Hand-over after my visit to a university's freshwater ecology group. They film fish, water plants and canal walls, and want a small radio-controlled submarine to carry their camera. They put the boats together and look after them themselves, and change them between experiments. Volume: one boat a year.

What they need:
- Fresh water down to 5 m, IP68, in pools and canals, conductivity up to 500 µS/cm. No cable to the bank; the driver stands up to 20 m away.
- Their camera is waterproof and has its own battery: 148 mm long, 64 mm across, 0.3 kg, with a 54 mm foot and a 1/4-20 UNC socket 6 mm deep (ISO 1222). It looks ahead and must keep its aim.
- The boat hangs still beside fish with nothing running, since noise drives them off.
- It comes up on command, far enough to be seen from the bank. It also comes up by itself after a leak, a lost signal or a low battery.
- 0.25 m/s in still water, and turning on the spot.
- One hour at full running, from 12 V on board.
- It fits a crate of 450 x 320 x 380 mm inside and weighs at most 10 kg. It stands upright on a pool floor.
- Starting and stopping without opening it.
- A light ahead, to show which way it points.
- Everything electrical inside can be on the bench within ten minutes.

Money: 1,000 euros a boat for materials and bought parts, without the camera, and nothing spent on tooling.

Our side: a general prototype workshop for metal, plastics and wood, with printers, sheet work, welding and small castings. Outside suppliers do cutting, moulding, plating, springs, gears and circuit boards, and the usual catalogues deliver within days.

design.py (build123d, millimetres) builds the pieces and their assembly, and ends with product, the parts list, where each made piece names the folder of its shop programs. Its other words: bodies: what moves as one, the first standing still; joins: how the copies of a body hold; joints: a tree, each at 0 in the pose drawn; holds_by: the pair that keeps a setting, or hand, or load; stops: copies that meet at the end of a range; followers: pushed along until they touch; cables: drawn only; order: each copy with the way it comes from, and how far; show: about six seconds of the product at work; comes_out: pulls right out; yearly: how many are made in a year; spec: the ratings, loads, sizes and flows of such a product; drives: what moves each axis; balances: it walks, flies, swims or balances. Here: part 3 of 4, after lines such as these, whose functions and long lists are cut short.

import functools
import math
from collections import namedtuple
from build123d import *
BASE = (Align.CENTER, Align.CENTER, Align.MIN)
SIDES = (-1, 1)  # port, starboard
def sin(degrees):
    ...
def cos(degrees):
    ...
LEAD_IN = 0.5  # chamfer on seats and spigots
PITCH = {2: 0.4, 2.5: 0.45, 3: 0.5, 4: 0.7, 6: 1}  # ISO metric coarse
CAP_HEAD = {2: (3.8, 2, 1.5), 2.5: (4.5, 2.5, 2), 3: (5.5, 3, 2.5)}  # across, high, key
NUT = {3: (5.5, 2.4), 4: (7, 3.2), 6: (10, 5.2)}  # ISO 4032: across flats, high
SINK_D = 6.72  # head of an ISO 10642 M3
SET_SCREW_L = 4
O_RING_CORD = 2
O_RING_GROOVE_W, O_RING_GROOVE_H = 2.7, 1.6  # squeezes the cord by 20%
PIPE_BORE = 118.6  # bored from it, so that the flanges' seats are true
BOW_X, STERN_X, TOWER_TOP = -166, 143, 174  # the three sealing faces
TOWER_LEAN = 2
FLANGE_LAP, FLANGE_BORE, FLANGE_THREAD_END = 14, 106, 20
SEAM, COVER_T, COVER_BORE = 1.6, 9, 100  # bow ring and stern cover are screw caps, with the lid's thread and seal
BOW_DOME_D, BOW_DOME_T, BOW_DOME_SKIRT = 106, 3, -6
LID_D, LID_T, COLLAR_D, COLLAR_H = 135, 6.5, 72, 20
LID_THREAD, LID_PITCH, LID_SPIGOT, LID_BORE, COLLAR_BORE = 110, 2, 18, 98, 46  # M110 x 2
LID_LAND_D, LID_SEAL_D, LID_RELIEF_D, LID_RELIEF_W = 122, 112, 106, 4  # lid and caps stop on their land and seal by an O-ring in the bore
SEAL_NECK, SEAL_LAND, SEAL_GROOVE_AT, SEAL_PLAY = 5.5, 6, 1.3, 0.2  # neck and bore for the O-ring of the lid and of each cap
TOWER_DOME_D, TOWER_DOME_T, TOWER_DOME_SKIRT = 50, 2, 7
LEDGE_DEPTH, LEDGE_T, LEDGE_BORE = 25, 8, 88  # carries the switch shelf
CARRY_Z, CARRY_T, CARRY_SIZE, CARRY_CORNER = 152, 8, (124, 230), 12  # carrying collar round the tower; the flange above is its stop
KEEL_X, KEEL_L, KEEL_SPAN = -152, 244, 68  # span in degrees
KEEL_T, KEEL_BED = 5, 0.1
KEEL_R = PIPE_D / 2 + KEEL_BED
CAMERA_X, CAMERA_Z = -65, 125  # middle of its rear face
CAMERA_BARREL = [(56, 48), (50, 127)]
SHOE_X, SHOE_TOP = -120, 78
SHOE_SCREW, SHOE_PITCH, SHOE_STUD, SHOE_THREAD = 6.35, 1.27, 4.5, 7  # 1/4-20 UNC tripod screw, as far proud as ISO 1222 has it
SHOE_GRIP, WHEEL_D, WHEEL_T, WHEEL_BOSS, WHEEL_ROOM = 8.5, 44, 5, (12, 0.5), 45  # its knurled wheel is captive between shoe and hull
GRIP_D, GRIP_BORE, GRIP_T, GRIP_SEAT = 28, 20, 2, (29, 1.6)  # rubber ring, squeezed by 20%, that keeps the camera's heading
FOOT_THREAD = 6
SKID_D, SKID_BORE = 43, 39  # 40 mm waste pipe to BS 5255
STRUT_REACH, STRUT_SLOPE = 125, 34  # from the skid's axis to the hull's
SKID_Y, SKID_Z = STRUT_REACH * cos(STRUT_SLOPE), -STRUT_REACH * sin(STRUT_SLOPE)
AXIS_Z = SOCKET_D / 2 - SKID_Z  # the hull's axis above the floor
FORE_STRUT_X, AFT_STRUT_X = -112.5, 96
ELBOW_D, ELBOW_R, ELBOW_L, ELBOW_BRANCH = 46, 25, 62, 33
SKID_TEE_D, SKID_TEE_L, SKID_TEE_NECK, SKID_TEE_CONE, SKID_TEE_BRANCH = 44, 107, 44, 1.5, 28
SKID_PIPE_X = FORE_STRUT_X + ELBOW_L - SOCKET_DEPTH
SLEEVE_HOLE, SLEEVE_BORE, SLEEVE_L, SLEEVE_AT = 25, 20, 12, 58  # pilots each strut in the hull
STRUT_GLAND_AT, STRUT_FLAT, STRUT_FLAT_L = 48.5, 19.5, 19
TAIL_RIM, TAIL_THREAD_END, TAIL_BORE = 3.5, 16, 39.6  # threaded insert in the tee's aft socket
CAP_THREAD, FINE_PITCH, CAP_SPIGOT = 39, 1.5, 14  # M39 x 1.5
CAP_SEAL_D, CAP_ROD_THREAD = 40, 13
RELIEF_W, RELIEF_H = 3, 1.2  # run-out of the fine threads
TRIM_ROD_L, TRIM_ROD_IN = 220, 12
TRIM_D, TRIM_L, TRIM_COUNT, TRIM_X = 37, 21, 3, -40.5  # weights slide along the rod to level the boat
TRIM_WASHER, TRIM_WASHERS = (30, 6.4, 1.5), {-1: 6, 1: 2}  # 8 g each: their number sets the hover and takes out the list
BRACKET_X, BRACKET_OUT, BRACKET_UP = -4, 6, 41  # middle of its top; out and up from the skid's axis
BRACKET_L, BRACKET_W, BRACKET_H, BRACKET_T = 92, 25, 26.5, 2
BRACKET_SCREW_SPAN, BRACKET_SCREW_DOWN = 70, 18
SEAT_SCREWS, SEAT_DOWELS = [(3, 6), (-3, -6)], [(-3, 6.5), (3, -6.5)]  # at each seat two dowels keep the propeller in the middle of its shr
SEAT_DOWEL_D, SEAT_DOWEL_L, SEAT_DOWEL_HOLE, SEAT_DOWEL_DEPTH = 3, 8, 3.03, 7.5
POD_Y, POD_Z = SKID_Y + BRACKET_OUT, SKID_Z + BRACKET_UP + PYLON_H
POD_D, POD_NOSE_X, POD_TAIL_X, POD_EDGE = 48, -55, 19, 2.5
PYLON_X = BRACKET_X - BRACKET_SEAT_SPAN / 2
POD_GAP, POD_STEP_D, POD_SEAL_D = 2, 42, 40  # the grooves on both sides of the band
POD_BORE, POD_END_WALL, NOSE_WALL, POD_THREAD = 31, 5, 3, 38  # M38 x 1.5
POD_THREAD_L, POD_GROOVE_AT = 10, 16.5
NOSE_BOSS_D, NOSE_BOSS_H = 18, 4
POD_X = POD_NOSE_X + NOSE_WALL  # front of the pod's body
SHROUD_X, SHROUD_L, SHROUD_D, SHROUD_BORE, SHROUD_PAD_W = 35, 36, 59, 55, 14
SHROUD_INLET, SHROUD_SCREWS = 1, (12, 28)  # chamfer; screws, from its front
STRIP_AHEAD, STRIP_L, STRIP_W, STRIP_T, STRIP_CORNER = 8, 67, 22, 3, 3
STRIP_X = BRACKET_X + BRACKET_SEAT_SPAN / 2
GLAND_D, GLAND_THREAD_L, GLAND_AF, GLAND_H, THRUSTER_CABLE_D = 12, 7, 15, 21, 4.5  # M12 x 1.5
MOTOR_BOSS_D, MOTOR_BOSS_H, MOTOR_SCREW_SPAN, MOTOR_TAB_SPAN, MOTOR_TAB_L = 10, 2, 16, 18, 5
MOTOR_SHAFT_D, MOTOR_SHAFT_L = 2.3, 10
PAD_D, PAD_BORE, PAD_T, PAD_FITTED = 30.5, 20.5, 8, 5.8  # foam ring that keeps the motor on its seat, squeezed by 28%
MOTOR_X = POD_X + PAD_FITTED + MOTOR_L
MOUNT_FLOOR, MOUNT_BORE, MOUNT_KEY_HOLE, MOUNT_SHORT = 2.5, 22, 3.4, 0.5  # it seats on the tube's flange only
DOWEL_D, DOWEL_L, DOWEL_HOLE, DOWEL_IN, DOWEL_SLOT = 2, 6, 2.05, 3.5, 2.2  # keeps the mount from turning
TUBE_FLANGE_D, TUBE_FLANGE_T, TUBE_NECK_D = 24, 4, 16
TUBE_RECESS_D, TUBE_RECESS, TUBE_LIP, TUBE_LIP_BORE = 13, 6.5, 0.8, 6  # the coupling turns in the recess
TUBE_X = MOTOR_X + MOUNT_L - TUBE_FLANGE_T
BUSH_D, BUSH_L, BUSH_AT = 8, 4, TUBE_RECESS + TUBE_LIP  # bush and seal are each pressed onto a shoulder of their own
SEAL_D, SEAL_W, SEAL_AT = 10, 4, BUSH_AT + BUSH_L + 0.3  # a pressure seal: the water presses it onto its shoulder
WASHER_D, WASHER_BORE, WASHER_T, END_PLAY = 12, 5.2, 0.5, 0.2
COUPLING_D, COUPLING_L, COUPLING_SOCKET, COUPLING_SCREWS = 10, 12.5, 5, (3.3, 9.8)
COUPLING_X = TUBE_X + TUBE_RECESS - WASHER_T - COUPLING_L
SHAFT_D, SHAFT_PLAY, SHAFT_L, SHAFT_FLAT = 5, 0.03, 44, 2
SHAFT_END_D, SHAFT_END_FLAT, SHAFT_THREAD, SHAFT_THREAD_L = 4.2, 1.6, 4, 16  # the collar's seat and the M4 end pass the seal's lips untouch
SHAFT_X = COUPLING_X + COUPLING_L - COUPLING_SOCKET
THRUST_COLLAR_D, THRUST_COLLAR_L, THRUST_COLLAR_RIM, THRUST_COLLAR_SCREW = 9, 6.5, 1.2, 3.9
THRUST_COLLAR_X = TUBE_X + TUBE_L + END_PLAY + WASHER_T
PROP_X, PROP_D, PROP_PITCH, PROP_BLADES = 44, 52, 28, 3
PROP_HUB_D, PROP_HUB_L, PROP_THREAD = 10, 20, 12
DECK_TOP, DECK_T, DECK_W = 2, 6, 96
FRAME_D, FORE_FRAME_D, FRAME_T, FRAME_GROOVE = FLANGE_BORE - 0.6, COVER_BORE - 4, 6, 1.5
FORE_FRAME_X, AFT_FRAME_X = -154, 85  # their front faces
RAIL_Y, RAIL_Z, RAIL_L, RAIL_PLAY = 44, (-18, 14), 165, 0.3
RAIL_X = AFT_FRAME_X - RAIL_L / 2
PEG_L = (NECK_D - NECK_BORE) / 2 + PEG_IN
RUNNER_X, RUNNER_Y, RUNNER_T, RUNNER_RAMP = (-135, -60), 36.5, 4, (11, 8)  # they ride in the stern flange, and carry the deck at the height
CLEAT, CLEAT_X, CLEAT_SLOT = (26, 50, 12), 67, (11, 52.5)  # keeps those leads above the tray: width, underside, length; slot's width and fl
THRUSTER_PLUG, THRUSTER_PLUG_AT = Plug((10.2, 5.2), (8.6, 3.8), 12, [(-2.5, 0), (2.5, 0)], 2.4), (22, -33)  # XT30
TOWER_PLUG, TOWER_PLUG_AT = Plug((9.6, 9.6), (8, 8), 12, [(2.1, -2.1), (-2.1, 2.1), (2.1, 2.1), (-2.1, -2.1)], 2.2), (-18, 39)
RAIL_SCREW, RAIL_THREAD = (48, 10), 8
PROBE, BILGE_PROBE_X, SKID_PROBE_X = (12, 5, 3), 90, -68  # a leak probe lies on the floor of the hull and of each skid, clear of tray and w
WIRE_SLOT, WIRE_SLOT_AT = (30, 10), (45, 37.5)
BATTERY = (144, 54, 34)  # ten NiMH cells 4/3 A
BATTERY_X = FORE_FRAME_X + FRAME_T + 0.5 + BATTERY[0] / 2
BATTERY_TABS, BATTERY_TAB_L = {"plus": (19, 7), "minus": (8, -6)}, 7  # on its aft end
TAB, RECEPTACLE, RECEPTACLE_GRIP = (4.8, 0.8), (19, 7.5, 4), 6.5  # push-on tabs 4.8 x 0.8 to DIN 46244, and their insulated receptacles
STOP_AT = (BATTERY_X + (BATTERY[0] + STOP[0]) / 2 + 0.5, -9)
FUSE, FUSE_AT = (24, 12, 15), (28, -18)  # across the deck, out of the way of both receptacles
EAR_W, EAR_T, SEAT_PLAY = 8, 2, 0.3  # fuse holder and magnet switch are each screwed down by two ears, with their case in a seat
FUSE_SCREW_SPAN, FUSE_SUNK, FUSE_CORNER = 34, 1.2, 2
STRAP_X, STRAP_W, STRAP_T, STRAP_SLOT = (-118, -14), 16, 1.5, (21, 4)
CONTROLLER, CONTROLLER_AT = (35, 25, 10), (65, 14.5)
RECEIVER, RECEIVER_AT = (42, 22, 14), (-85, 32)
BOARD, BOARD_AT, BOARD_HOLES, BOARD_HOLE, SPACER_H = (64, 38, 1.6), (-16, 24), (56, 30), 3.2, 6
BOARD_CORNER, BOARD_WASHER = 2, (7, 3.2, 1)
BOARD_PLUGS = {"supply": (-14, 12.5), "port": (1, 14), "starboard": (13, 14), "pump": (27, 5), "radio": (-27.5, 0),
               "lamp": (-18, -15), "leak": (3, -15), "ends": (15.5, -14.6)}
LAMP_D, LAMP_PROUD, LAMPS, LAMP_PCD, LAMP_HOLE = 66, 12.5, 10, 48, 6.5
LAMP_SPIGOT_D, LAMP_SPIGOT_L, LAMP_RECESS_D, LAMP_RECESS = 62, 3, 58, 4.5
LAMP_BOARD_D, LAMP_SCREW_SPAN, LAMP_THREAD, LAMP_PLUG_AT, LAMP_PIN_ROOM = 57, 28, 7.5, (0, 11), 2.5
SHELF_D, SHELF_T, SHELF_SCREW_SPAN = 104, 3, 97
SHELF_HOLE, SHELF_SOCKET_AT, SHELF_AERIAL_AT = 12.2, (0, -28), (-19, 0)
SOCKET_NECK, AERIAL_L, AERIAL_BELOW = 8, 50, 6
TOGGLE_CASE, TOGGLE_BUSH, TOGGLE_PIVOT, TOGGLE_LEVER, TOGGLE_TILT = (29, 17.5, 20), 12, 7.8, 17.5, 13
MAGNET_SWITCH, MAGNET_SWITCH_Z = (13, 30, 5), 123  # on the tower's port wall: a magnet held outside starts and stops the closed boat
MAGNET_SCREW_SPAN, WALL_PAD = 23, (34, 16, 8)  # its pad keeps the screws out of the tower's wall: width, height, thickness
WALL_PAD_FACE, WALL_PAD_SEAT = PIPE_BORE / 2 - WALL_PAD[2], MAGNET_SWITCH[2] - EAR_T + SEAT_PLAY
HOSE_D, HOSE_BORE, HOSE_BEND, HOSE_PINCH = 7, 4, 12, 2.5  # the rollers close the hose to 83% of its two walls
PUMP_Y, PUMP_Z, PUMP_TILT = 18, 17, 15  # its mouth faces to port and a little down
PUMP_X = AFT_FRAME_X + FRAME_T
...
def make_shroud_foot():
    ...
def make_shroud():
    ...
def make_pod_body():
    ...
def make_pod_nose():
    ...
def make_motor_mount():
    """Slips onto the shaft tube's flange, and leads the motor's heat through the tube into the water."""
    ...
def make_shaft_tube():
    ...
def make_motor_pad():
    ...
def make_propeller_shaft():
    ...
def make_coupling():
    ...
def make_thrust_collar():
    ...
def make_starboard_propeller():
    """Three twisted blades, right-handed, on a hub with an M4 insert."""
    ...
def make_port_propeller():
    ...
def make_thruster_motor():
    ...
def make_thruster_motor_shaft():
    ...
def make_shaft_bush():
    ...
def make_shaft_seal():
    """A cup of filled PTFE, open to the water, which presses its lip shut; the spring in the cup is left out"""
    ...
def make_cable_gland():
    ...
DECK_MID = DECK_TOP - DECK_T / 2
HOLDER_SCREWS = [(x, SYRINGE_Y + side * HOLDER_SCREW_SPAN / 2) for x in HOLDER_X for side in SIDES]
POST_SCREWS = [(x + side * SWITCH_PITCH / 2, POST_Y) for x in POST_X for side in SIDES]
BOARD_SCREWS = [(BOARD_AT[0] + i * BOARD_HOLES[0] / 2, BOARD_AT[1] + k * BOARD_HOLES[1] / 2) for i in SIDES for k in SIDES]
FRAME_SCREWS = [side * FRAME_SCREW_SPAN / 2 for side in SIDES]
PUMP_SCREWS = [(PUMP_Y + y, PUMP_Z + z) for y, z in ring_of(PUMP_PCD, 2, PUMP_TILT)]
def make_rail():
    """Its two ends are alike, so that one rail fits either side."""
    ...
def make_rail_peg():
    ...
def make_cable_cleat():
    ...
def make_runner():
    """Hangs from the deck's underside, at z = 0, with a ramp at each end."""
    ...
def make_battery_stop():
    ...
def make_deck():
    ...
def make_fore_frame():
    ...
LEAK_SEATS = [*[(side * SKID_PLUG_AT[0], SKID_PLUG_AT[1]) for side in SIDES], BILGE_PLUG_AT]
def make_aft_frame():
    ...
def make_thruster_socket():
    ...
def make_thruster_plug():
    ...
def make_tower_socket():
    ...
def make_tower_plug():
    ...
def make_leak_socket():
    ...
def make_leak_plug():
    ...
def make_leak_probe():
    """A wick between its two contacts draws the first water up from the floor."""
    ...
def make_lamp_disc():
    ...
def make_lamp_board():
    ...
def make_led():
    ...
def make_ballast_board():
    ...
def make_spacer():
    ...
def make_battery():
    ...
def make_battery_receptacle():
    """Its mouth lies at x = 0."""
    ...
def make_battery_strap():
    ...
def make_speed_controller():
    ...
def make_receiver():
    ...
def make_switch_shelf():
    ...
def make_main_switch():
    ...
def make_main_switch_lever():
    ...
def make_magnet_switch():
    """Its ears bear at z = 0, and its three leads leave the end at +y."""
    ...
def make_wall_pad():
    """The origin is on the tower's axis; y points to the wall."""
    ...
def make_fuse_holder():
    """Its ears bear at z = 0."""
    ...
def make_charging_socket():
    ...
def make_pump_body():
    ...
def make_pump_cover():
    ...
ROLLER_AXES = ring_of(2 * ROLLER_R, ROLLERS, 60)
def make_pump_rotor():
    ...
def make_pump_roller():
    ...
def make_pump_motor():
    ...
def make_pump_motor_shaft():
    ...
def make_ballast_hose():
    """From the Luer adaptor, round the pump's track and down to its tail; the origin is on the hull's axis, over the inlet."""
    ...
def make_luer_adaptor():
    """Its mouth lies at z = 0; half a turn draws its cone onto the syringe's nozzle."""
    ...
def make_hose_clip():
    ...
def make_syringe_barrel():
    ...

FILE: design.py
def make_syringe_piston():
    with BuildPart() as piston:
        revolve(half_section((0, -SYRINGE_CONE), (LUER_BORE, -SYRINGE_CONE), (SYRINGE_BORE, 0), (SYRINGE_BORE, 2.5), (SYRINGE_BORE - 2, 3.5), (SYRINGE_BORE - 2, PISTON_L - 3.5),
                             (SYRINGE_BORE, PISTON_L - 2.5), (SYRINGE_BORE, PISTON_L), (0, PISTON_L)), Axis.Z)
    return piston.part


def make_syringe_plunger():
    with BuildPart() as plunger:
        with BuildSketch(Plane.XY.offset(PISTON_L)):
            Rectangle(PLUNGER_RIB, 1.5, rotation=45)
            Rectangle(PLUNGER_RIB, 1.5, rotation=-45)
        extrude(amount=PLUNGER_L - PISTON_L - THUMB_T)
        revolve(half_section((0, PISTON_L), (SYRINGE_BORE - 0.2, PISTON_L), (SYRINGE_BORE - 0.2, PISTON_L + 1), (0, PISTON_L + 1)), Axis.Z)
        revolve(half_section((0, PLUNGER_L - THUMB_T), (THUMB_D, PLUNGER_L - THUMB_T, -0.8), (THUMB_D, PLUNGER_L, -0.8), (0, PLUNGER_L)), Axis.Z)
    return plunger.part


def make_syringe_holder():
    drop, r = SYRINGE_Z - DECK_TOP, SYRINGE_D / 2
    with BuildPart() as holder:
        with BuildSketch() as outline:
            Circle(r + HOLDER_WALL)
            with Locations((0, -drop)):
                Rectangle(HOLDER_FOOT, drop, align=(Align.CENTER, Align.MIN))
            fillet([v for v in outline.vertices() if -drop + 1 < v.Y < -1], HOLDER_BLEND)
        extrude(amount=HOLDER_T / 2, both=True)
        revolve(half_section((0, -HOLDER_T / 2), (SYRINGE_D + HOLDER_PLAY, -HOLDER_T / 2), (SYRINGE_D + HOLDER_PLAY, HOLDER_T / 2 - LEAD_IN),
                             (SYRINGE_D + HOLDER_PLAY + 2 * LEAD_IN, HOLDER_T / 2), (0, HOLDER_T / 2)), Axis.Z, mode=Mode.SUBTRACT)
        with Locations(*[facing((side * HOLDER_SCREW_SPAN / 2, -drop, 0), (0, -1, 0)) for side in SIDES]):
            add(tapped(3, SUNK_THREAD), mode=Mode.SUBTRACT)
    return holder.part


def make_plunger_guide():
    with BuildPart() as guide:
        revolve(half_section((GUIDE_BORE, -GUIDE_L / 2, LEAD_IN), (SYRINGE_D, -GUIDE_L / 2, LEAD_IN), (SYRINGE_D, GUIDE_L / 2, LEAD_IN), (GUIDE_BORE, GUIDE_L / 2, LEAD_IN)), Axis.Z)
        with BuildSketch(Plane.YZ), GridLocations(0, GUIDE_L, 1, 2):
            SlotOverall(2 * GUIDE_SLOT[0], GUIDE_SLOT[1], rotation=90)  # for the switches' rollers
        extrude(amount=SYRINGE_D, mode=Mode.SUBTRACT)
    return guide.part


def make_switch_post():
    with BuildPart() as post:
        Box(*POST, align=BASE)
        with Locations((0, 0, POST[2])), GridLocations(SWITCH_PITCH, 0, 2, 1):
            add(tapped(2, POST_THREAD), mode=Mode.SUBTRACT)
        with Locations(*[facing((side * SWITCH_PITCH / 2, 0, 0), (0, 0, -1)) for side in SIDES]):
            add(tapped(3, SUNK_THREAD), mode=Mode.SUBTRACT)
    return post.part


def make_end_switch():
    long, high, thick = SWITCH_CASE
    with BuildPart() as switch:
        with Locations((0, high / 2 - SWITCH_BELOW)):
            Box(*SWITCH_CASE, align=BASE)
        chamfer(switch.edges().filter_by(Axis.Z), 0.4)
        with GridLocations(SWITCH_PITCH, 0, 2, 1):
            Hole(2.35 / 2)
        with Locations((*SWITCH_HINGE, thick / 2)):
            Cylinder(0.65, 3.8, mode=Mode.SUBTRACT)
        with Locations(*[(x, -SWITCH_BELOW - SWITCH_TAB_L / 2, thick / 2) for x in SWITCH_TABS]):
            Box(0.5, SWITCH_TAB_L, 2.8)
    return switch.part


def make_end_switch_lever():
    with BuildPart() as lever:
        with Locations(Location((*SWITCH_HINGE, SWITCH_CASE[2] / 2), (0, 0, SWITCH_LIFT))):
            Cylinder(0.6, 3.6)
            with Locations((SWITCH_REACH / 2, 0, 0)):
                Box(SWITCH_REACH, 0.3, 3.6)
            with Locations((SWITCH_REACH, SWITCH_RISE / 2, 0)):
                Box(2, SWITCH_RISE, 3.6)
            with Locations((SWITCH_REACH, SWITCH_RISE, 0)):
                Cylinder(SWITCH_ROLLER / 2, 3)
    return lever.part


# ================================================================ standard parts
def key_socket(key, z):
    with BuildSketch(Plane.XY.offset(z)) as socket:
        RegularPolygon(key / 2, 6, major_radius=False)
    return socket.sketch

@functools.cache
def make_cap_screw(d, length):
    across, high, key = CAP_HEAD[d]
    with BuildPart() as screw:
        revolve(half_section((0, -length), (d, -length, d / 8), (d, 0), (across, 0), (across, high, d / 12), (0, high)), Axis.Z)
        extrude(key_socket(key, high), -high / 2, mode=Mode.SUBTRACT)
    return screw.part


@functools.cache
def make_sunk_screw(length):
    with BuildPart() as screw:
        revolve(half_section((0, -length), (3, -length, 0.3), (3, (3 - SINK_D) / 2), (SINK_D, 0), (0, 0)), Axis.Z)
        extrude(key_socket(2, 0), -1.2, mode=Mode.SUBTRACT)
    return screw.part


def make_set_screw():
    with BuildPart() as screw:
        revolve(half_section((0, -SET_SCREW_L), (3, -SET_SCREW_L, 0.4), (3, 0), (0, 0)), Axis.Z)
        extrude(key_socket(1.5, 0), -1.5, mode=Mode.SUBTRACT)
    return screw.part


@functools.cache
def make_nut(d, flats, high):
    with BuildPart() as nut:
        extrude(key_socket(flats, 0), high)
        revolve(ring_section(flats * 1.16, d, high, flats * 0.08), Axis.Z, mode=Mode.INTERSECT)
    return nut.part


def make_lock_nut():
    with BuildPart() as nut:
        extrude(key_socket(5.5, 0), 2.4)
        revolve(half_section((0, 0), (5.2, 0), (5.2, 4, 0.4), (0, 4)), Axis.Z)
        Hole(3 / 2)
    return nut.part


def make_threaded_rod(d, length):
    with BuildPart() as rod:
        revolve(half_section((0, -length), (d, -length, d / 10), (d, 0), (0, 0)), Axis.Z)
    return rod.part


@functools.cache
def make_washer(d, bore, thick):
    with BuildPart() as washer:
        Cylinder(d / 2, thick, align=BASE)
        Hole(bore / 2)
    return washer.part


def make_dowel(d, length):
    with BuildPart() as pin:
        revolve(half_section((0, 0), (d, 0, d / 10), (d, length, d / 10), (0, length)), Axis.Z)
    return pin.part


def make_o_ring(outside, cord=O_RING_CORD):
    with BuildPart() as ring:
        Torus((outside - cord) / 2, cord / 2)
    return ring.part


# ================================================================ places
HULL = Pos(0, 0, AXIS_Z)
TOWER = HULL * Rot(0, TOWER_LEAN, 0)
FLIP = Rot(0, 180, 0)


def aft(x, y=0, z=0):
    """A piece's z points aft, and its y up."""
    return HULL * Pos(x, y, z) * Location(Plane.YZ)


def fore(x, y=0, z=0):
    """A piece's z points ahead, and its y up."""
    return aft(x, y, z) * FLIP


def skid(side, x):
    return aft(x, side * SKID_Y, SKID_Z)


def pod(side, x):
    return aft(x, side * POD_Y, POD_Z)


def fitting(side, x):
    """On a skid's axis: z points along the strut to the hull, and x aft."""
    return HULL * Location(Plane((x, side * SKID_Y, SKID_Z), (1, 0, 0), (0, -side * cos(STRUT_SLOPE), sin(STRUT_SLOPE))))


def strut(side, x, at):
    """On a strut's axis, with y to its upper side."""
    return fitting(side, x) * Pos(0, 0, at) * Rot(0, 0, 90 - 90 * side)


def bracket(side):
    """On a bracket's top, with y outboard."""
    return HULL * Pos(BRACKET_X, side * POD_Y, SKID_Z + BRACKET_UP) * Rot(0, 0, 90 - 90 * side)


def on_bracket(side, x, y=0, z=0):
    return HULL * Pos(x, side * POD_Y + y, SKID_Z + BRACKET_UP + z)


def on_floor(x, y, z, bore):
    """Where a probe lies in a pipe whose axis passes through that place."""
    return HULL * Pos(x, y, z - math.sqrt(bore ** 2 - PROBE[1] ** 2) / 2)


def set_screw_on(axis, flat):
    """A set screw that bears on a shaft, or its flat, at +y of that place."""
    return axis * facing((0, flat + SET_SCREW_L, 0), (0, 1, 0))


def spot(place, *point):
    return [round(v, 3) for v in (place * Pos(*(point or (0, 0, 0)))).position]


def way(place, *direction):
    return [round(v, 5) for v in (place * Pos(*direction)).position - place.position]


BOW_FACE, STERN_FACE, TOWER_FACE = fore(BOW_X), aft(STERN_X), TOWER * Pos(0, 0, TOWER_TOP)
KEEL = HULL * Pos(KEEL_X, 0, 0) * Rot(-KEEL_SPAN / 2, 0, 0)
UNION = HULL * Pos(INLET_X, 0, UNION_Z)
INLET = UNION * Pos(0, 0, -INLET_L)
CAMERA = fore(CAMERA_X, 0, CAMERA_Z)
SHOE = HULL * Pos(SHOE_X, 0, SHOE_TOP)
CAP_X = AFT_STRUT_X + SKID_TEE_L / 2 + TAIL_RIM
DECK = HULL * Pos(0, 0, DECK_TOP)
UNDER_DECK = DECK * Pos(0, 0, -DECK_T)
LAMP = fore(FORE_FRAME_X)
LAMP_BOARD = LAMP * Pos(0, 0, LAMP_RECESS - LAMP_SPIGOT_L - BOARD[2])
BALLAST_BOARD = DECK * Pos(*BOARD_AT, SPACER_H)
SHELF = TOWER_FACE * Pos(0, 0, -LEDGE_DEPTH)
PUMP = aft(PUMP_X, PUMP_Y, PUMP_Z) * Rot(0, 0, 180 + PUMP_TILT)
ROTOR = PUMP * Rot(0, 0, -90)
SYRINGE = fore(SYRINGE_X, SYRINGE_Y, SYRINGE_Z)
ADAPTOR = aft(SYRINGE_X - LUER_GRIP, SYRINGE_Y, SYRINGE_Z)
BARBS = [ADAPTOR * Pos(0, 0, ADAPTOR_L) * Rot(0, 0, 90), UNION * Pos(0, 0, UNION_COLLAR_L + UNION_NECK_L)]
PISTON = SYRINGE * Pos(0, 0, PISTON_AT + FILL)
END_SWITCHES = [DECK * Pos(POST_X[0], POST_Y, POST[2] + SWITCH_CASE[2]) * Rot(180, 0, 0), DECK * Pos(POST_X[1], POST_Y, POST[2]) * Rot(0, 0, 180)]
TRIM_WASHER_X = {side: [TRIM_X - (k + 1) * TRIM_WASHER[2] for k in range(TRIM_WASHERS[side])] for side in SIDES}
TRIM_NUT_X = {side: [TRIM_WASHER_X[side][-1] - NUT[6][1], TRIM_X + TRIM_COUNT * TRIM_L, CAP_X - CAP_SPIGOT - NUT[6][1]] for side in SIDES}
BRACKET_DOWEL_Z = {PYLON_X: -BRACKET_T, STRIP_X: STRIP_T - SEAT_DOWEL_L}
O_RING_AT = -SEAL_GROOVE_AT - O_RING_GROOVE_W / 2
THRUSTER_PLUGS = {side: aft(PUMP_X, side * THRUSTER_PLUG_AT[0], THRUSTER_PLUG_AT[1]) for side in SIDES}
TOWER_PLUG_PLACE, LEAK_PLUGS = aft(PUMP_X, *TOWER_PLUG_AT), [aft(PUMP_X, *at) for at in LEAK_SEATS]
BATTERY_PLACE = UNDER_DECK * Pos(BATTERY_X, 0, -BATTERY[2] / 2)
RECEPTACLES = {name: BATTERY_PLACE * Pos(BATTERY[0] / 2 + BATTERY_TAB_L - RECEPTACLE_GRIP, *at) for name, at in BATTERY_TABS.items()}
FUSE_PLACE = UNDER_DECK * Pos(*FUSE_AT, 0) * Rot(180, 0, 90)
MAGNET_SWITCH_PLACE = TOWER * Pos(0, -WALL_PAD_FACE, MAGNET_SWITCH_Z) * Rot(-90, 0, 0)
BILGE_PROBE = on_floor(BILGE_PROBE_X, 0, 0, PIPE_BORE)
SKID_PROBES = {side: on_floor(SKID_PROBE_X, side * SKID_Y, SKID_Z, SKID_BORE) for side in SIDES}

if __name__ == "__main__":
    assembly = Compound(children=[
        aft(0) * make_hull_tube(),  # Hull tube-1
        TOWER * make_tower_pipe(),  # Tower pipe-1
        HULL * make_tower_blend(),  # Tower blend-1
        *[face * make_hull_flange() for face in (BOW_FACE, STERN_FACE)],  # Hull flange
        TOWER_FACE * make_tower_flange(),  # Tower flange-1
        TOWER * Pos(0, 0, CARRY_Z) * make_carrying_collar(),  # Carrying collar-1
        BOW_FACE * make_bow_ring(),  # Bow ring-1
        BOW_FACE * Pos(0, 0, SEAM + COVER_T - BOW_DOME_T) * make_bow_dome(),  # Bow dome-1
        STERN_FACE * make_stern_cover(),  # Stern cover-1
        *[face * Pos(0, 0, O_RING_AT) * make_o_ring(LID_SEAL_D) for face in (BOW_FACE, STERN_FACE)],  # Cover O-ring
        TOWER_FACE * make_tower_lid(),  # Tower lid-1
        TOWER_FACE * Pos(0, 0, O_RING_AT) * make_o_ring(LID_SEAL_D),  # Lid O-ring-1
        TOWER_FACE * Pos(0, 0, SEAM + LID_T + COLLAR_H - TOWER_DOME_T) * make_tower_dome(),  # Tower dome-1
        KEEL * Pos(0, 0, -KEEL_R) * make_inner_keel_plate(),  # Inner keel plate-1
        KEEL * Pos(0, 0, -KEEL_R - KEEL_T - KEEL_BED) * make_outer_keel_plate(),  # Outer keel plate-1
        INLET * make_inlet_nipple(),  # Inlet nipple-1
        INLET * make_washer(*INLET_SEAL),  # Inlet seal ring-1
        INLET * make_inlet_seal_lip(),  # Inlet seal lip-1
        aft(INLET_X) * make_inlet_pad(),  # Inlet pad-1
        HULL * Pos(INLET_X, 0, INLET_PAD_FLOOR - PIPE_BORE / 2) * make_nut(INLET_THREAD, *INLET_NUT),  # Inlet nut-1
        UNION * make_hose_tail(),  # Hose tail-1
        UNION * Pos(0, 0, -UNION_GROOVE_AT - UNION_GROOVE_W / 2) * make_o_ring(*UNION_RING),  # Union O-ring-1
        UNION * Pos(0, 0, -UNION_GRIP) * make_union_nut(),  # Union nut-1

        SHOE * make_camera_shoe(),  # Camera shoe-1
        SHOE * Pos(0, 0, -SHOE_GRIP) * make_camera_screw(),  # Camera screw-1
        SHOE * Pos(0, 0, -(GRIP_SEAT[1] + GRIP_T) / 2) * make_camera_pad(),  # Camera pad-1
        SHOE * make_camera_foot(),  # Camera foot-1
        CAMERA * make_camera_body(),  # Camera body-1
        CAMERA * make_camera_barrel(),  # Camera barrel-1
        CAMERA * Pos(0, 0, CAMERA_BARREL[1][1]) * make_camera_hood(),  # Camera hood-1
        CAMERA * Pos(0, 0, CAMERA_BARREL[1][1]) * make_camera_lens(),  # Camera lens-1

        *[skid(side, SKID_PIPE_X) * make_skid_pipe() for side in SIDES],  # Skid pipe
        *[fitting(side, FORE_STRUT_X) * make_skid_elbow() for side in SIDES],  # Skid elbow
        *[fitting(side, AFT_STRUT_X) * make_skid_tee() for side in SIDES],  # Skid tee
        *[strut(side, FORE_STRUT_X, ELBOW_BRANCH) * make_fore_strut() for side in SIDES],  # Fore strut
        *[strut(side, AFT_STRUT_X, SKID_TEE_BRANCH) * make_aft_strut() for side in SIDES],  # Aft strut
        *[strut(side, x, STRUT_REACH - SLEEVE_AT - SLEEVE_L) * make_strut_sleeve() for side in SIDES for x in (FORE_STRUT_X, AFT_STRUT_X)],  # Strut sleeve
        *[skid(side, CAP_X) * make_skid_tail() for side in SIDES],  # Skid tail
        *[skid(side, CAP_X) * make_skid_cap() for side in SIDES],  # Skid cap
        *[skid(side, CAP_X + O_RING_AT) * make_o_ring(CAP_SEAL_D) for side in SIDES],  # Cap O-ring
        *[skid(side, CAP_X - CAP_SPIGOT + TRIM_ROD_IN) * make_threaded_rod(6, TRIM_ROD_L) for side in SIDES],  # Trim rod
        *[skid(side, TRIM_X + k * TRIM_L) * make_trim_weight() for side in SIDES for k in range(TRIM_COUNT)],  # Trim weight
        *[skid(side, x) * make_washer(*TRIM_WASHER) for side in SIDES for x in TRIM_WASHER_X[side]],  # Trim washer
        *[skid(side, x) * make_nut(6, *NUT[6]) for side in SIDES for x in TRIM_NUT_X[side]],  # Trim nut
        *[strut(side, FORE_STRUT_X, STRUT_GLAND_AT) * facing((0, STRUT_FLAT, 0), (0, 1, 0)) * make_cable_gland() for side in SIDES],  # Strut gland
        *[place * make_leak_probe() for place in (*SKID_PROBES.values(), BILGE_PROBE)],  # Leak probe

        *[skid(side, BRACKET_X + end * BRACKET_SCREW_SPAN / 2) * Rot(0, 90 - 90 * side, 0) * make_saddle() for side in SIDES for end in SIDES],  # Saddle
        *[bracket(side) * make_bracket() for side in SIDES],  # Bracket
        *[bracket(side) * facing((end * BRACKET_SCREW_SPAN / 2, BRACKET_W / 2, -BRACKET_SCREW_DOWN), (0, 1, 0)) * make_cap_screw(3, 8) for side in SIDES for end in SIDES],  # Bracket screw
        *[pod(side, PYLON_X) * make_pylon() for side in SIDES],  # Pylon
        *[on_bracket(side, seat + x, y, BRACKET_DOWEL_Z[seat]) * make_dowel(SEAT_DOWEL_D, SEAT_DOWEL_L) for side in SIDES for seat in (PYLON_X, STRIP_X) for x, y in SEAT_DOWELS],  # Bracket dowel
        *[on_bracket(side, PYLON_X + x, y, -BRACKET_T) * FLIP * make_cap_screw(3, 12) for side in SIDES for x, y in SEAT_SCREWS],  # Pylon screw
        *[on_bracket(side, STRIP_X) * make_shroud_foot() for side in SIDES],  # Shroud foot
        *[on_bracket(side, STRIP_X + x, y, -BRACKET_T) * FLIP * make_cap_screw(3, 10) for side in SIDES for x, y in SEAT_SCREWS],  # Foot screw
        *[on_bracket(side, STRIP_X + x, y, STRIP_T) * make_lock_nut() for side in SIDES for x, y in SEAT_SCREWS],  # Foot nut
        *[pod(side, SHROUD_X) * make_shroud() for side in SIDES],  # Shroud
        *[on_bracket(side, SHROUD_X + at) * FLIP * make_cap_screw(3, 10) for side in SIDES for at in SHROUD_SCREWS],  # Shroud screw
        *[pod(side, POD_X) * make_pod_body() for side in SIDES],  # Pod body
        *[pod(side, POD_NOSE_X) * make_pod_nose() for side in SIDES],  # Pod nose
        *[pod(side, POD_X + POD_GROOVE_AT + O_RING_GROOVE_W / 2) * make_o_ring(POD_SEAL_D) for side in SIDES],  # Pod O-ring
        *[pod(side, POD_NOSE_X - NOSE_BOSS_H) * FLIP * make_cable_gland() for side in SIDES],  # Pod gland
        *[pod(side, MOTOR_X) * make_thruster_motor() for side in SIDES],  # Thruster motor
        *[pod(side, MOTOR_X) * make_thruster_motor_shaft() for side in SIDES],  # Thruster motor shaft
        *[pod(side, MOTOR_X) * make_motor_mount() for side in SIDES],  # Motor mount
        *[pod(side, POD_X + (PAD_FITTED - PAD_T) / 2) * make_motor_pad() for side in SIDES],  # Motor pad
        *[pod(side, MOTOR_X + MOUNT_FLOOR) * Pos(k * MOTOR_SCREW_SPAN / 2, 0, 0) * make_cap_screw(2.5, 5) for side in SIDES for k in SIDES],  # Motor screw, thread lock
        *[pod(side, COUPLING_X) * make_coupling() for side in SIDES],  # Coupling
        *[pod(side, SHAFT_X) * make_propeller_shaft() for side in SIDES],  # Propeller shaft
        *[set_screw_on(pod(side, x), flat) * make_set_screw() for side in SIDES for x, flat in ((COUPLING_X + COUPLING_SCREWS[0], MOTOR_SHAFT_D / 2), (COUPLING_X + COUPLING_SCREWS[1], SHAFT_FLAT), (THRUST_COLLAR_X + THRUST_COLLAR_SCREW, SHAFT_END_FLAT))],  # Shaft set screw, thread lock
        *[pod(side, TUBE_X) * make_shaft_tube() for side in SIDES],  # Shaft tube
        *[pod(side, TUBE_X + TUBE_FLANGE_T / 2) * facing((TUBE_FLANGE_D / 2 - DOWEL_IN, 0, 0), (1, 0, 0)) * make_dowel(DOWEL_D, DOWEL_L) for side in SIDES],  # Mount dowel
        *[pod(side, TUBE_X + BUSH_AT) * make_shaft_bush() for side in SIDES],  # Shaft bush
        *[pod(side, TUBE_X + SEAL_AT) * make_shaft_seal() for side in SIDES],  # Shaft seal
        *[pod(side, x - WASHER_T) * make_washer(WASHER_D, WASHER_BORE, WASHER_T) for side in SIDES for x in (TUBE_X + TUBE_RECESS, THRUST_COLLAR_X)],  # Thrust washer
        *[pod(side, THRUST_COLLAR_X) * make_thrust_collar() for side in SIDES],  # Thrust collar
        *[pod(side, PROP_X - NUT[4][1]) * make_nut(4, *NUT[4]) for side in SIDES],  # Propeller lock nut
        pod(-1, PROP_X) * make_port_propeller(),  # Port propeller-1
        pod(1, PROP_X) * make_starboard_propeller(),  # Starboard propeller-1

        *[aft(RAIL_X, side * RAIL_Y) * Rot(0, 90 - 90 * side, 0) * make_rail() for side in SIDES],  # Rail
        *[aft(0) * facing(mouth - out * PEG_L, out) * make_rail_peg() for mouth, out in PEG_HOLES],  # Rail peg
        aft(CLEAT_X) * make_cable_cleat(),  # Cable cleat-1
        DECK * make_deck(),  # Deck-1
        *[UNDER_DECK * Pos(0, side * RUNNER_Y, 0) * make_runner() for side in SIDES],  # Runner
        aft(FORE_FRAME_X) * make_fore_frame(),  # Fore frame-1
        *[fore(FORE_FRAME_X, y, DECK_MID) * make_cap_screw(3, 12) for y in FRAME_SCREWS],  # Frame screw
        aft(AFT_FRAME_X) * make_aft_frame(),  # Aft frame-1
        *[aft(PUMP_X, side * RAIL_SCREW[0], RAIL_SCREW[1]) * make_cap_screw(3, 12) for side in SIDES],  # Tray screw
        *[THRUSTER_PLUGS[side] * make_thruster_socket() for side in SIDES],  # Thruster socket
        *[THRUSTER_PLUGS[side] * make_thruster_plug() for side in SIDES],  # Thruster plug
        TOWER_PLUG_PLACE * make_tower_socket(),  # Tower socket-1
        TOWER_PLUG_PLACE * make_tower_plug(),  # Tower plug-1
        *[place * make_leak_socket() for place in LEAK_PLUGS],  # Leak socket
        *[place * make_leak_plug() for place in LEAK_PLUGS],  # Leak plug
        LAMP * make_lamp_disc(),  # Lamp disc-1
        LAMP_BOARD * make_lamp_board(),  # Lamp board-1
        *[LAMP_BOARD * Rot(0, 0, 90 + 360 * k / LAMPS) * Pos(LAMP_PCD / 2, 0, BOARD[2]) * Rot(0, 0, 90) * make_led() for k in range(LAMPS)],  # LED
        *[LAMP_BOARD * Pos(side * LAMP_SCREW_SPAN / 2, 0, 0) * FLIP * make_cap_screw(3, 8) for side in SIDES],  # Lamp screw
        BATTERY_PLACE * make_battery(),  # Battery-1
        *[place * make_battery_receptacle() for place in RECEPTACLES.values()],  # Battery receptacle
        UNDER_DECK * Pos(*STOP_AT, FRAME_GROOVE) * make_battery_stop(),  # Battery stop-1
        FUSE_PLACE * make_fuse_holder(),  # Fuse holder-1
        *[FUSE_PLACE * Pos(side * FUSE_SCREW_SPAN / 2, 0, EAR_T) * make_cap_screw(3, 8) for side in SIDES],  # Fuse screw
        *[aft(x, 0, DECK_TOP - (DECK_T + BATTERY[2]) / 2) * make_battery_strap() for x in STRAP_X],  # Battery strap
        *[UNDER_DECK * Pos(CONTROLLER_AT[0], side * CONTROLLER_AT[1], 0) * FLIP * make_speed_controller() for side in SIDES],  # Speed controller
        DECK * Pos(*RECEIVER_AT, 0) * make_receiver(),  # Receiver-1
        *[DECK * Pos(x, y, 0) * make_spacer() for x, y in BOARD_SCREWS],  # Board spacer
        BALLAST_BOARD * make_ballast_board(),  # Ballast board-1
        *[DECK * Pos(x, y, SPACER_H + BOARD[2]) * make_washer(*BOARD_WASHER) for x, y in BOARD_SCREWS],  # Board washer
        *[DECK * Pos(x, y, SPACER_H + BOARD[2] + BOARD_WASHER[2]) * make_cap_screw(3, 14) for x, y in BOARD_SCREWS],  # Board screw

        PUMP * make_pump_body(),  # Pump body-1
        *[fore(AFT_FRAME_X, y, z) * make_cap_screw(3, 12) for y, z in PUMP_SCREWS],  # Pump screw
        PUMP * make_pump_motor(),  # Pump motor-1
        *[PUMP * Pos(x, y, PUMP_FLOOR) * make_sunk_screw(8) for x, y in ring_of(GEARBOX_PCD, 4, 45)],  # Gearbox screw, thread lock
        ROTOR * make_pump_motor_shaft(),  # Pump motor shaft-1
        ROTOR * Pos(0, 0, ROTOR_AT) * make_pump_rotor(),  # Pump rotor-1
        set_screw_on(ROTOR * Pos(0, 0, ROTOR_AT + ROTOR_T / 2) * Rot(0, 0, -90), GEAR_SHAFT_FLAT) * make_set_screw(),  # Rotor set screw, thread lock-1
        *[ROTOR * Pos(x, y, ROTOR_AT) * make_dowel(PIN_D, PIN_L) for x, y in ROLLER_AXES],  # Roller pin
        *[ROTOR * Pos(x, y, HOSE_AT - ROLLER_L / 2) * make_pump_roller() for x, y in ROLLER_AXES],  # Pump roller
        PUMP * Pos(0, 0, PUMP_L) * make_pump_cover(),  # Pump cover-1
        *[PUMP * Pos(x, y, PUMP_L + PUMP_COVER_T) * make_cap_screw(3, 10) for x, y in ring_of(PUMP_PCD, 3)],  # Pump cover screw
        HULL * Pos(INLET_X, 0, 0) * make_ballast_hose(),  # Ballast hose-1
        *[place * Pos(0, 0, BARB_STEM_L / 2) * make_hose_clip() for place in BARBS],  # Hose clip
        ADAPTOR * make_luer_adaptor(),  # Luer adaptor-1
        SYRINGE * make_syringe_barrel(),  # Syringe barrel-1
        PISTON * make_syringe_piston(),  # Syringe piston-1
        PISTON * make_syringe_plunger(),  # Syringe plunger-1
        *[fore(x, SYRINGE_Y, SYRINGE_Z) * make_syringe_holder() for x in HOLDER_X],  # Syringe holder
        aft(EMPTY_X - STROKE / 2, SYRINGE_Y, SYRINGE_Z) * make_plunger_guide(),  # Plunger guide-1
        *[DECK * Pos(x, POST_Y, 0) * make_switch_post() for x in POST_X],  # Switch post

        *[UNDER_DECK * Pos(x, y, 0) * FLIP * make_sunk_screw(SUNK_SCREW_L) for x, y in HOLDER_SCREWS + POST_SCREWS],  # Deck screw
        *[place * make_end_switch() for place in END_SWITCHES],  # End switch
        *[place * make_end_switch_lever() for place in END_SWITCHES],  # End switch lever
        *[DECK * Pos(x, y, POST[2] + SWITCH_CASE[2]) * make_cap_screw(2, 12) for x, y in POST_SCREWS],  # Switch screw

        TOWER * Pos(0, 0, MAGNET_SWITCH_Z) * Rot(0, 0, 180) * make_wall_pad(),  # Wall pad-1
        MAGNET_SWITCH_PLACE * make_magnet_switch(),  # Magnet switch-1
        *[MAGNET_SWITCH_PLACE * Pos(side * MAGNET_SCREW_SPAN / 2, 0, EAR_T) * make_cap_screw(3, 8) for side in SIDES],  # Wall pad screw
        SHELF * make_switch_shelf(),  # Switch shelf-1
        *[SHELF * Pos(x, y, SHELF_T) * make_cap_screw(3, 10) for x, y in ring_of(SHELF_SCREW_SPAN, 2)],  # Shelf screw
        SHELF * make_main_switch(),  # Main switch-1
        SHELF * make_main_switch_lever(),  # Main switch lever-1
        SHELF * Pos(0, 0, SHELF_T) * make_nut(12, 14, 2.5),  # Switch nut-1
        SHELF * Pos(*SHELF_SOCKET_AT, SHELF_T) * make_charging_socket(),  # Charging socket-1
        SHELF * Pos(*SHELF_SOCKET_AT, 0) * FLIP * make_nut(SOCKET_NECK, 11, 2),  # Socket nut-1
        SHELF * Pos(*SHELF_AERIAL_AT, AERIAL_L - AERIAL_BELOW) * make_threaded_rod(3, AERIAL_L),  # Aerial rod-1
        *[SHELF * Pos(*SHELF_AERIAL_AT, z) * make_nut(3, *NUT[3]) for z in (-NUT[3][1], SHELF_T)],  # Aerial nut
    ])


# ================================================================ product
YELLOW = "#d9ae14 paint"
GREY_PVC = "#4b5258 plastic"
FORWARD, AFTWARD, UP, DOWN = [-1, 0, 0], [1, 0, 0], [0, 0, 1], [0, 0, -1]
TOWER_UP, TOWER_DOWN = way(TOWER, 0, 0, 1), way(TOWER, 0, 0, -1)
SIDE_NAMES = {-1: "port", 1: "starboard"}


def made(name, material="PVC", finish=YELLOW, **more):
    return {name: {"folder": name.lower().replace(" ", "_"), "material": material, "finish": finish, **more}}


def bought(name, sold_as, material, finish, **more):
    return {name: {"bought": sold_as, "material": material, "finish": finish, **more}}


def stainless(sold_as, *names):
    return {name: {"bought": sold_as, "material": "stainless steel 316", "finish": "stainless steel"} for name in names}


def thread(male, d, pitch, z0, z1, x=0, y=0):
    return {"male": male, "d": d, "pitch": pitch, "from": [x, y, z0], "to": [x, y, z1]}


def copies(name, *numbers):
    return [f"{name}-{k}" for k in numbers]


def on_side(name, side, each=1):
    """The copies of a piece on one side of the boat; those to port are numbered first."""
    first = 1 + each * (side > 0)
    return copies(name, *range(first, first + each))


def one(name, side):
    return on_side(name, side)[0]


def put(names, direction, travel):
    return {"put": [names] if isinstance(names, str) else names, "from": direction, "travel": travel}


def group(name, first, *steps):
    return {"group": name, "steps": [{"put": [first] if isinstance(first, str) else first}, *steps]}


def swing_in(names, *moves):
    """A way in of several straight moves, given in the tower's directions from the place outward."""
    return {"put": names, "path": [way(TOWER, *move) for move in moves]}


def on(place, *point):
    """A point of a piece as a hull place."""
    return (place * Pos(*point)).position - HULL.position


def lead(d, colour, *corners):
    """A cable through hull places, with rounded corners."""
    points = [HULL.position + Vector(corner) for corner in corners]
    ways = [(end - start).normalized() for start, end in zip(points, points[1:])]
    through = [(points[0], ways[0])]
    for corner, before, after in zip(points[1:], ways, ways[1:]):
        reach = WIRE_BEND * d * math.tan(math.radians(before.get_angle(after)) / 2)
        through += [(corner - before * reach, before), (corner + after * reach, after)]
    through.append((points[-1], ways[-1]))
    return {"d": d, "finish": f"{colour} rubber", "through": [["hull", [round(v, 2) for v in point], [round(v, 4) for v in heading]] for point, heading in through]}


def from_plug(name, high, dx=0, dy=0):
    """A lead's first two corners: on a pin of the ballast board, and straight above it."""
    x, y = BOARD_PLUGS[name]
    pin = on(BALLAST_BOARD, x + dx, y + dy, BOARD[2])
    return pin, (pin.X, pin.Y, high)


def down_the_slot(dx, dy, high, low):
    """The two corners between which a lead passes the deck."""
    return [(WIRE_SLOT_AT[0] + dx, WIRE_SLOT_AT[1] + dy, z) for z in (high, low)]


def under_shelf(x, y, tip, drop):
    """A lead's first two corners: on a terminal under the switch shelf, and straight below it."""
    return on(SHELF, x, y, -tip), on(SHELF, x, y, -tip - drop)


CAMERA_UNIT = "waterproof action camera with its own battery and quick-release foot, 1/4-20 socket"
THRUSTER_MOTOR = "small brushed DC motor 395, 24 V, 7500 rpm, run on 12 V, with thermal cut-out and suppression capacitors"
PUMP_MOTOR = "planetary gear motor 28 mm, 12 V, 220 rpm, 0.2 N m, with suppression capacitors"
SYRINGE_UNIT = "medical syringe 60 ml with Luer lock, as water cylinder of 29.5 bore"
END_SWITCH = "roller lever microswitch 20 x 10, changeover, 5 A"
MAIN_SWITCH = "panel toggle switch, changeover, M12 bush, 10 A"
BONDED_SEAL = "bonded seal M10, 10.7 x 16 x 1.5, nitrile on a stainless ring"
SOFT_RING = dict(sold_as="O-ring 108 x 2, soft NBR of 50 Shore A", material="rubber NBR", finish="black rubber", grams=1.3)
GLAND = dict(sold_as="cable gland M12 x 1.5, cable 3.5 to 7 mm, nylon, IP68, with sealing ring", material="PA6", finish=YELLOW, grams=4,
             threads=[thread(True, GLAND_D, FINE_PITCH, 0, -GLAND_THREAD_L)])
PROPELLER = dict(material="PA6", finish="#5a1410 plastic", grams=4, threads=[thread(False, SHAFT_THREAD, PITCH[4], 0, PROP_THREAD)])
LID_THREADS = [thread(True, LID_THREAD, LID_PITCH, -SEAL_NECK - LID_RELIEF_W, -LID_SPIGOT)]

MOTOR_SCREW, SET_SCREW, GEARBOX_SCREW, ROTOR_SCREW = [f"{name}, thread lock" for name in ("Motor screw", "Shaft set screw", "Gearbox screw", "Rotor set screw")]

PIECES = {
    **made("Hull tube"), **made("Tower pipe"), **made("Carrying collar"), **made("Hull flange", threads=[thread(False, LID_THREAD, LID_PITCH, -SEAL_LAND, -FLANGE_THREAD_END)]),
    **made("Tower flange", threads=[thread(False, LID_THREAD, LID_PITCH, -SEAL_LAND, LID_RELIEF_W - LEDGE_DEPTH)]),
    **bought("Tower blend", "waterproof epoxy fairing filler, laid on wet over the weld", "epoxy", YELLOW, grams=3.5),
    **bought("Cover O-ring", **SOFT_RING), **bought("Lid O-ring", **SOFT_RING),
    **made("Bow dome", "acrylic", "clear"), **made("Tower dome", "acrylic", "clear"),
    **made("Bow ring", threads=LID_THREADS), **made("Stern cover", threads=LID_THREADS), **made("Tower lid", threads=LID_THREADS),
    **made("Inner keel plate", "mild steel S235", "#55564a paint"), **made("Outer keel plate", "mild steel S235", "#55564a paint"),
    **made("Inlet nipple", "brass C360", "brass", threads=[thread(True, INLET_THREAD, INLET_PITCH, INLET_L, INLET_NECK)]), **made("Inlet pad", finish=GREY_PVC),
    **bought("Inlet seal ring", BONDED_SEAL, "stainless steel 316", "stainless steel", grams=0.9), **bought("Inlet seal lip", BONDED_SEAL, "rubber NBR", "black rubber", grams=0.07),
    **bought("Inlet nut", "thin panel nut M10x1, hexagon 14, 3 thick, brass", "brass", "brass", grams=2.5, threads=[thread(False, INLET_THREAD, INLET_PITCH, 0, INLET_NUT[1])]),
    **made("Hose tail", "brass C360", "brass"), **bought("Union O-ring", "ORING 4.5x1", "rubber NBR", "black rubber"),
    **made("Union nut", "brass C360", "brass", threads=[thread(False, INLET_THREAD, INLET_PITCH, 0, UNION_GRIP + 1.5 * INLET_PITCH)]),
    **made("Camera shoe", finish="#15171c plastic"),
    **made("Camera screw", "aluminium 6061-T6", "black aluminium", threads=[thread(True, SHOE_SCREW, SHOE_PITCH, SHOE_GRIP + SHOE_STUD, SHOE_GRIP + SHOE_STUD - SHOE_THREAD)]),
    **made("Camera pad", "rubber EPDM", "black rubber"),
    **bought("Camera foot", CAMERA_UNIT, "PC", "#15171c plastic", grams=26, threads=[thread(False, SHOE_SCREW, SHOE_PITCH, 0, FOOT_THREAD)]),
    **bought("Camera body", CAMERA_UNIT, "ABS", "#1b1d24 plastic", grams=130),
    **bought("Camera barrel", CAMERA_UNIT, "ABS", "#a4a8ac paint", grams=110),
    **bought("Camera hood", CAMERA_UNIT, "ABS", "#1b1d24 plastic", grams=9),
    **bought("Camera lens", CAMERA_UNIT, "glass", "black glass", grams=10),
    **made("Skid pipe"), **made("Fore strut", threads=[{"male": False, "d": GLAND_D, "pitch": FINE_PITCH, "from": [0, STRUT_FLAT, STRUT_GLAND_AT - ELBOW_BRANCH], "to": [0, SLEEVE_HOLE / 2, STRUT_GLAND_AT - ELBOW_BRANCH]}]),
    **made("Aft strut"), **made("Strut sleeve", finish=GREY_PVC),
    # Bends and tees have the sizes of BS 5255, 43 outside and 39 inside; each is drawn as it is fitted, with the end for its strut sawn short
    **bought("Skid elbow", "PVC waste bend 90 degrees, 40 mm, BS 5255, socket and spigot", "PVC", YELLOW, grams=51),
    **bought("Skid tee", "PVC waste tee, 40 mm, BS 5255, with sockets", "PVC", YELLOW, grams=54),
    **made("Skid tail", threads=[thread(False, CAP_THREAD, FINE_PITCH, -SEAL_LAND, -TAIL_THREAD_END)]),
    **made("Skid cap", finish="#3a3d2e plastic", threads=[thread(True, CAP_THREAD, FINE_PITCH, -SEAL_NECK - RELIEF_W, -CAP_SPIGOT), thread(False, 6, PITCH[6], -CAP_SPIGOT, CAP_ROD_THREAD - CAP_SPIGOT)]),
    **bought("Cap O-ring", "ORING 36x2", "rubber NBR", "black rubber"), **bought("Pod O-ring", "ORING 36x2", "rubber NBR", "black rubber"),
    **made("Trim weight", "mild steel S235", "zinc steel"),
    **bought("Trim washer", "large or penny washer M6, 30 x 1.5, stainless", "stainless steel 316", "stainless steel", grams=8.1),
    **bought("Strut gland", **GLAND), **bought("Pod gland", **GLAND),
    **made("Saddle", finish=GREY_PVC), **made("Bracket", "aluminium 6063-T6", "aluminium"), **made("Pylon"),
    **made("Shroud foot", "aluminium 5052-H32", "aluminium"), **made("Shroud"),
    **made("Pod body", threads=[thread(True, POD_THREAD, FINE_PITCH, 0, POD_THREAD_L)]),
    **made("Pod nose", threads=[thread(False, POD_THREAD, FINE_PITCH, NOSE_WALL + POD_THREAD_L + 2, NOSE_WALL + RELIEF_W), thread(False, GLAND_D, FINE_PITCH, -NOSE_BOSS_H, NOSE_WALL)]),
    **bought("Thruster motor", THRUSTER_MOTOR, "steel", "zinc steel", grams=100, threads=[thread(False, 2.5, PITCH[2.5], 0, -3, side * MOTOR_SCREW_SPAN / 2) for side in SIDES]),
    **bought("Thruster motor shaft", THRUSTER_MOTOR, "steel", "steel", grams=1.7),
    **made("Motor mount", "aluminium 6061-T6", "aluminium"), **made("Motor pad", "foam", "black foam"), **made("Coupling", "brass C360", "brass"),
    **made("Propeller shaft", "stainless steel 316", "stainless steel", threads=[thread(True, SHAFT_THREAD, PITCH[4], SHAFT_L, SHAFT_L - SHAFT_THREAD_L)]),
    **made("Shaft tube", "phosphor bronze", "#6e2416 paint"), **made("Thrust collar", "phosphor bronze", "bronze"),
    **bought("Shaft bush", "sintered bronze bush 5 x 8 x 4", "sintered bronze", "bronze", grams=0.8),
    **bought("Shaft seal", "spring-energised rotary lip seal 5 x 10 x 4, carbon-filled PTFE, stainless spring and locking ring, 10 bar", "PTFE", "black plastic", grams=0.5),
    **bought("Thrust washer", "ptfe thrust washer 5.2 x 12 x 0.5", "PTFE", "white plastic", grams=0.1),
    # Both propellers run both ways on a right-hand thread: each is jammed against its lock nut with 0.5 N m, fourteen times the motor's stall torque
    **bought("Port propeller", "model boat propeller 52 mm, three blades, left-handed, M4 insert", **PROPELLER),
    **bought("Starboard propeller", "model boat propeller 52 mm, three blades, right-handed, M4 insert", **PROPELLER),
    **made("Rail", finish=GREY_PVC), **made("Deck", finish="light grey plastic"), **made("Fore frame", finish=GREY_PVC), **made("Aft frame", finish=GREY_PVC),
    **made("Rail peg"), **made("Runner", finish=GREY_PVC), **made("Battery stop", finish=GREY_PVC), **made("Cable cleat", finish=GREY_PVC),
    **made("Lamp disc", finish="#b4bcc0 plastic"), **made("Lamp board", "FR4", "black"), **made("Ballast board", "FR4", "green"),
    **bought("LED", "LED 5", "epoxy", "clear"),
    **bought("Battery", "NiMH battery pack 12 V 4.5 Ah, ten cells 4/3 A, 144 x 54 x 34, with thermal cut-out and 4.8 mm tabs", "PVC", "#26282b plastic", grams=630),
    **bought("Battery receptacle", "insulated push-on receptacle 4.8 x 0.8, for 0.5 to 1.5 mm2, crimped", "brass", "red plastic", grams=0.8),
    **bought("Battery strap", "hook-and-loop strap 16 x 250", "fabric", "blue fabric", grams=3),
    **bought("Speed controller", "reversing speed controller for brushed motors, 6 to 12 V, 10 A, no BEC, with leads and plugs", "ABS", "red plastic", grams=25),
    **bought("Thruster socket", "two-pole keyed socket XT30, 15 A", "PA6", "yellow plastic", grams=1),
    **bought("Thruster plug", "two-pole keyed plug XT30, 15 A", "PA6", "yellow plastic", grams=1),
    **bought("Tower socket", "four-pole keyed socket, 4.2 mm pitch, 9 A", "PA6", "white plastic", grams=2),
    **bought("Tower plug", "four-pole keyed plug, 4.2 mm pitch, 9 A", "PA6", "white plastic", grams=2),
    **bought("Leak socket", "two-pole keyed socket, 2 mm pitch, 2 A", "PA6", "white plastic", grams=0.3),
    **bought("Leak plug", "two-pole keyed plug, 2 mm pitch, 2 A", "PA6", "white plastic", grams=0.3),
    **bought("Leak probe", "water leak probe 12 x 5 x 3, two contacts and wick, end-of-line resistor of 1 Mohm, self-adhesive, with leads", "FR4", "blue plastic", grams=0.3),
    **bought("Receiver", "radio control receiver 40 MHz, four channels, 5 V, with wire aerial", "ABS", "black plastic", grams=15),
    **bought("Board spacer", "round spacer M3 x 6, bore 3.2, outside 6, nylon", "PA6", "natural white nylon", grams=0.14),
    **bought("Board washer", "nylon washer M3, 3.2 x 7 x 1", "PA6", "natural white nylon", grams=0.04),
    **made("Pump body", finish="light grey plastic"), **made("Pump cover", "acrylic", "clear"),
    **made("Pump rotor", "brass C360", "brass"), **made("Pump roller", "acetal (POM)", "white plastic"),
    **bought("Pump motor", PUMP_MOTOR, "steel", "zinc steel", grams=155, threads=[thread(False, 3, PITCH[3], 0, -GEARBOX_THREAD, x, y) for x, y in ring_of(GEARBOX_PCD, 4, 45)]),
    **bought("Pump motor shaft", PUMP_MOTOR, "steel C45", "steel", grams=5),
    **bought("Ballast hose", "silicone pump hose 4 x 7 with two stop collars", "silicone", "white silicone", grams=6, tube=HOSE_D),
    **bought("Luer adaptor", "female Luer lock adaptor with barb for hose of 4 mm bore", "PP", "white plastic", grams=0.6,
             threads=[thread(True, LUER_THREAD, LUER_PITCH, 0, LUER_GRIP)]),
    **bought("Hose clip", "spring hose clip 7 mm", "stainless spring steel 301", "stainless steel", grams=0.6, flexible=True),
    **bought("Syringe barrel", SYRINGE_UNIT, "PP", "clear", grams=14, threads=[thread(False, LUER_THREAD, LUER_PITCH, LUER_COLLAR_AT, NOZZLE_L - 0.5)]),
    **bought("Syringe piston", SYRINGE_UNIT, "rubber", "black rubber", grams=6),
    **bought("Syringe plunger", SYRINGE_UNIT, "PP", "white plastic", grams=8),
    **made("Syringe holder", finish=GREY_PVC), **made("Plunger guide", finish=GREY_PVC), **made("Switch post", finish=GREY_PVC),
    **bought("End switch", END_SWITCH, "PBT", "black plastic", grams=1.6), **bought("End switch lever", END_SWITCH, "stainless steel 301", "stainless steel", grams=0.25),
    **made("Switch shelf", finish="light grey plastic"), **made("Wall pad", finish=GREY_PVC),
    **bought("Main switch", MAIN_SWITCH, "thermoset plastic", "black plastic", grams=20, threads=[thread(True, 12, 1, 0, TOGGLE_BUSH)]),
    **bought("Main switch lever", MAIN_SWITCH, "brass", "chrome", grams=5.5),
    **bought("Magnet switch", "latching magnetic on-off switch for models, solid state, 6 to 16 V, 10 A, 30 x 13 x 5, two fixing ears, three leads, with its magnet", "epoxy", "black plastic", grams=4),
    **bought("Fuse holder", "fuse holder with two fixing ears and leads, with mini blade fuse, 4 A", "PA6", "black plastic", grams=5),
    **bought("Switch nut", "panel nut M12 x 1", "brass", "nickel", grams=1.5, threads=[thread(False, 12, 1, 0, 2.5)]),
    **bought("Charging socket", "JACK 5.5x2.1", "brass", "nickel"),
    **bought("Socket nut", "panel nut M8 x 1", "brass", "nickel", grams=1, threads=[thread(False, SOCKET_NECK, 1, 0, 2)]),
    **stainless("ISO4762 M3x14", "Board screw"),
    **stainless("ISO4762 M3x12", "Pylon screw", "Tray screw", "Frame screw", "Pump screw"),
    **stainless("ISO4762 M3x10", "Foot screw", "Shroud screw", "Pump cover screw", "Shelf screw"),
    **stainless("ISO4762 M3x8", "Bracket screw", "Lamp screw", "Fuse screw", "Wall pad screw"),
    **stainless("ISO4762 M2.5x5", MOTOR_SCREW), **stainless("ISO4762 M2x12", "Switch screw"),
    **stainless("ISO10642 M3x8", GEARBOX_SCREW), **stainless("ISO10642 M3x12", "Deck screw"),
    **stainless("ISO4026 M3x4", SET_SCREW, ROTOR_SCREW), **stainless("ISO2338 4x16", "Roller pin"), **stainless("ISO2338 2x6", "Mount dowel"), **stainless("ISO2338 3x8", "Bracket dowel"),
    **stainless("ISO10511 M3", "Foot nut"), **stainless("ISO4032 M4", "Propeller lock nut"), **stainless("ISO4032 M6", "Trim nut"),
    **stainless(f"ROD M6x{TRIM_ROD_L}", "Trim rod"), **stainless(f"ROD M3x{AERIAL_L}", "Aerial rod"), **stainless("ISO4032 M3", "Aerial nut"),
}


def propeller_copy(side):
    return f"{SIDE_NAMES[side].capitalize()} propeller-1"
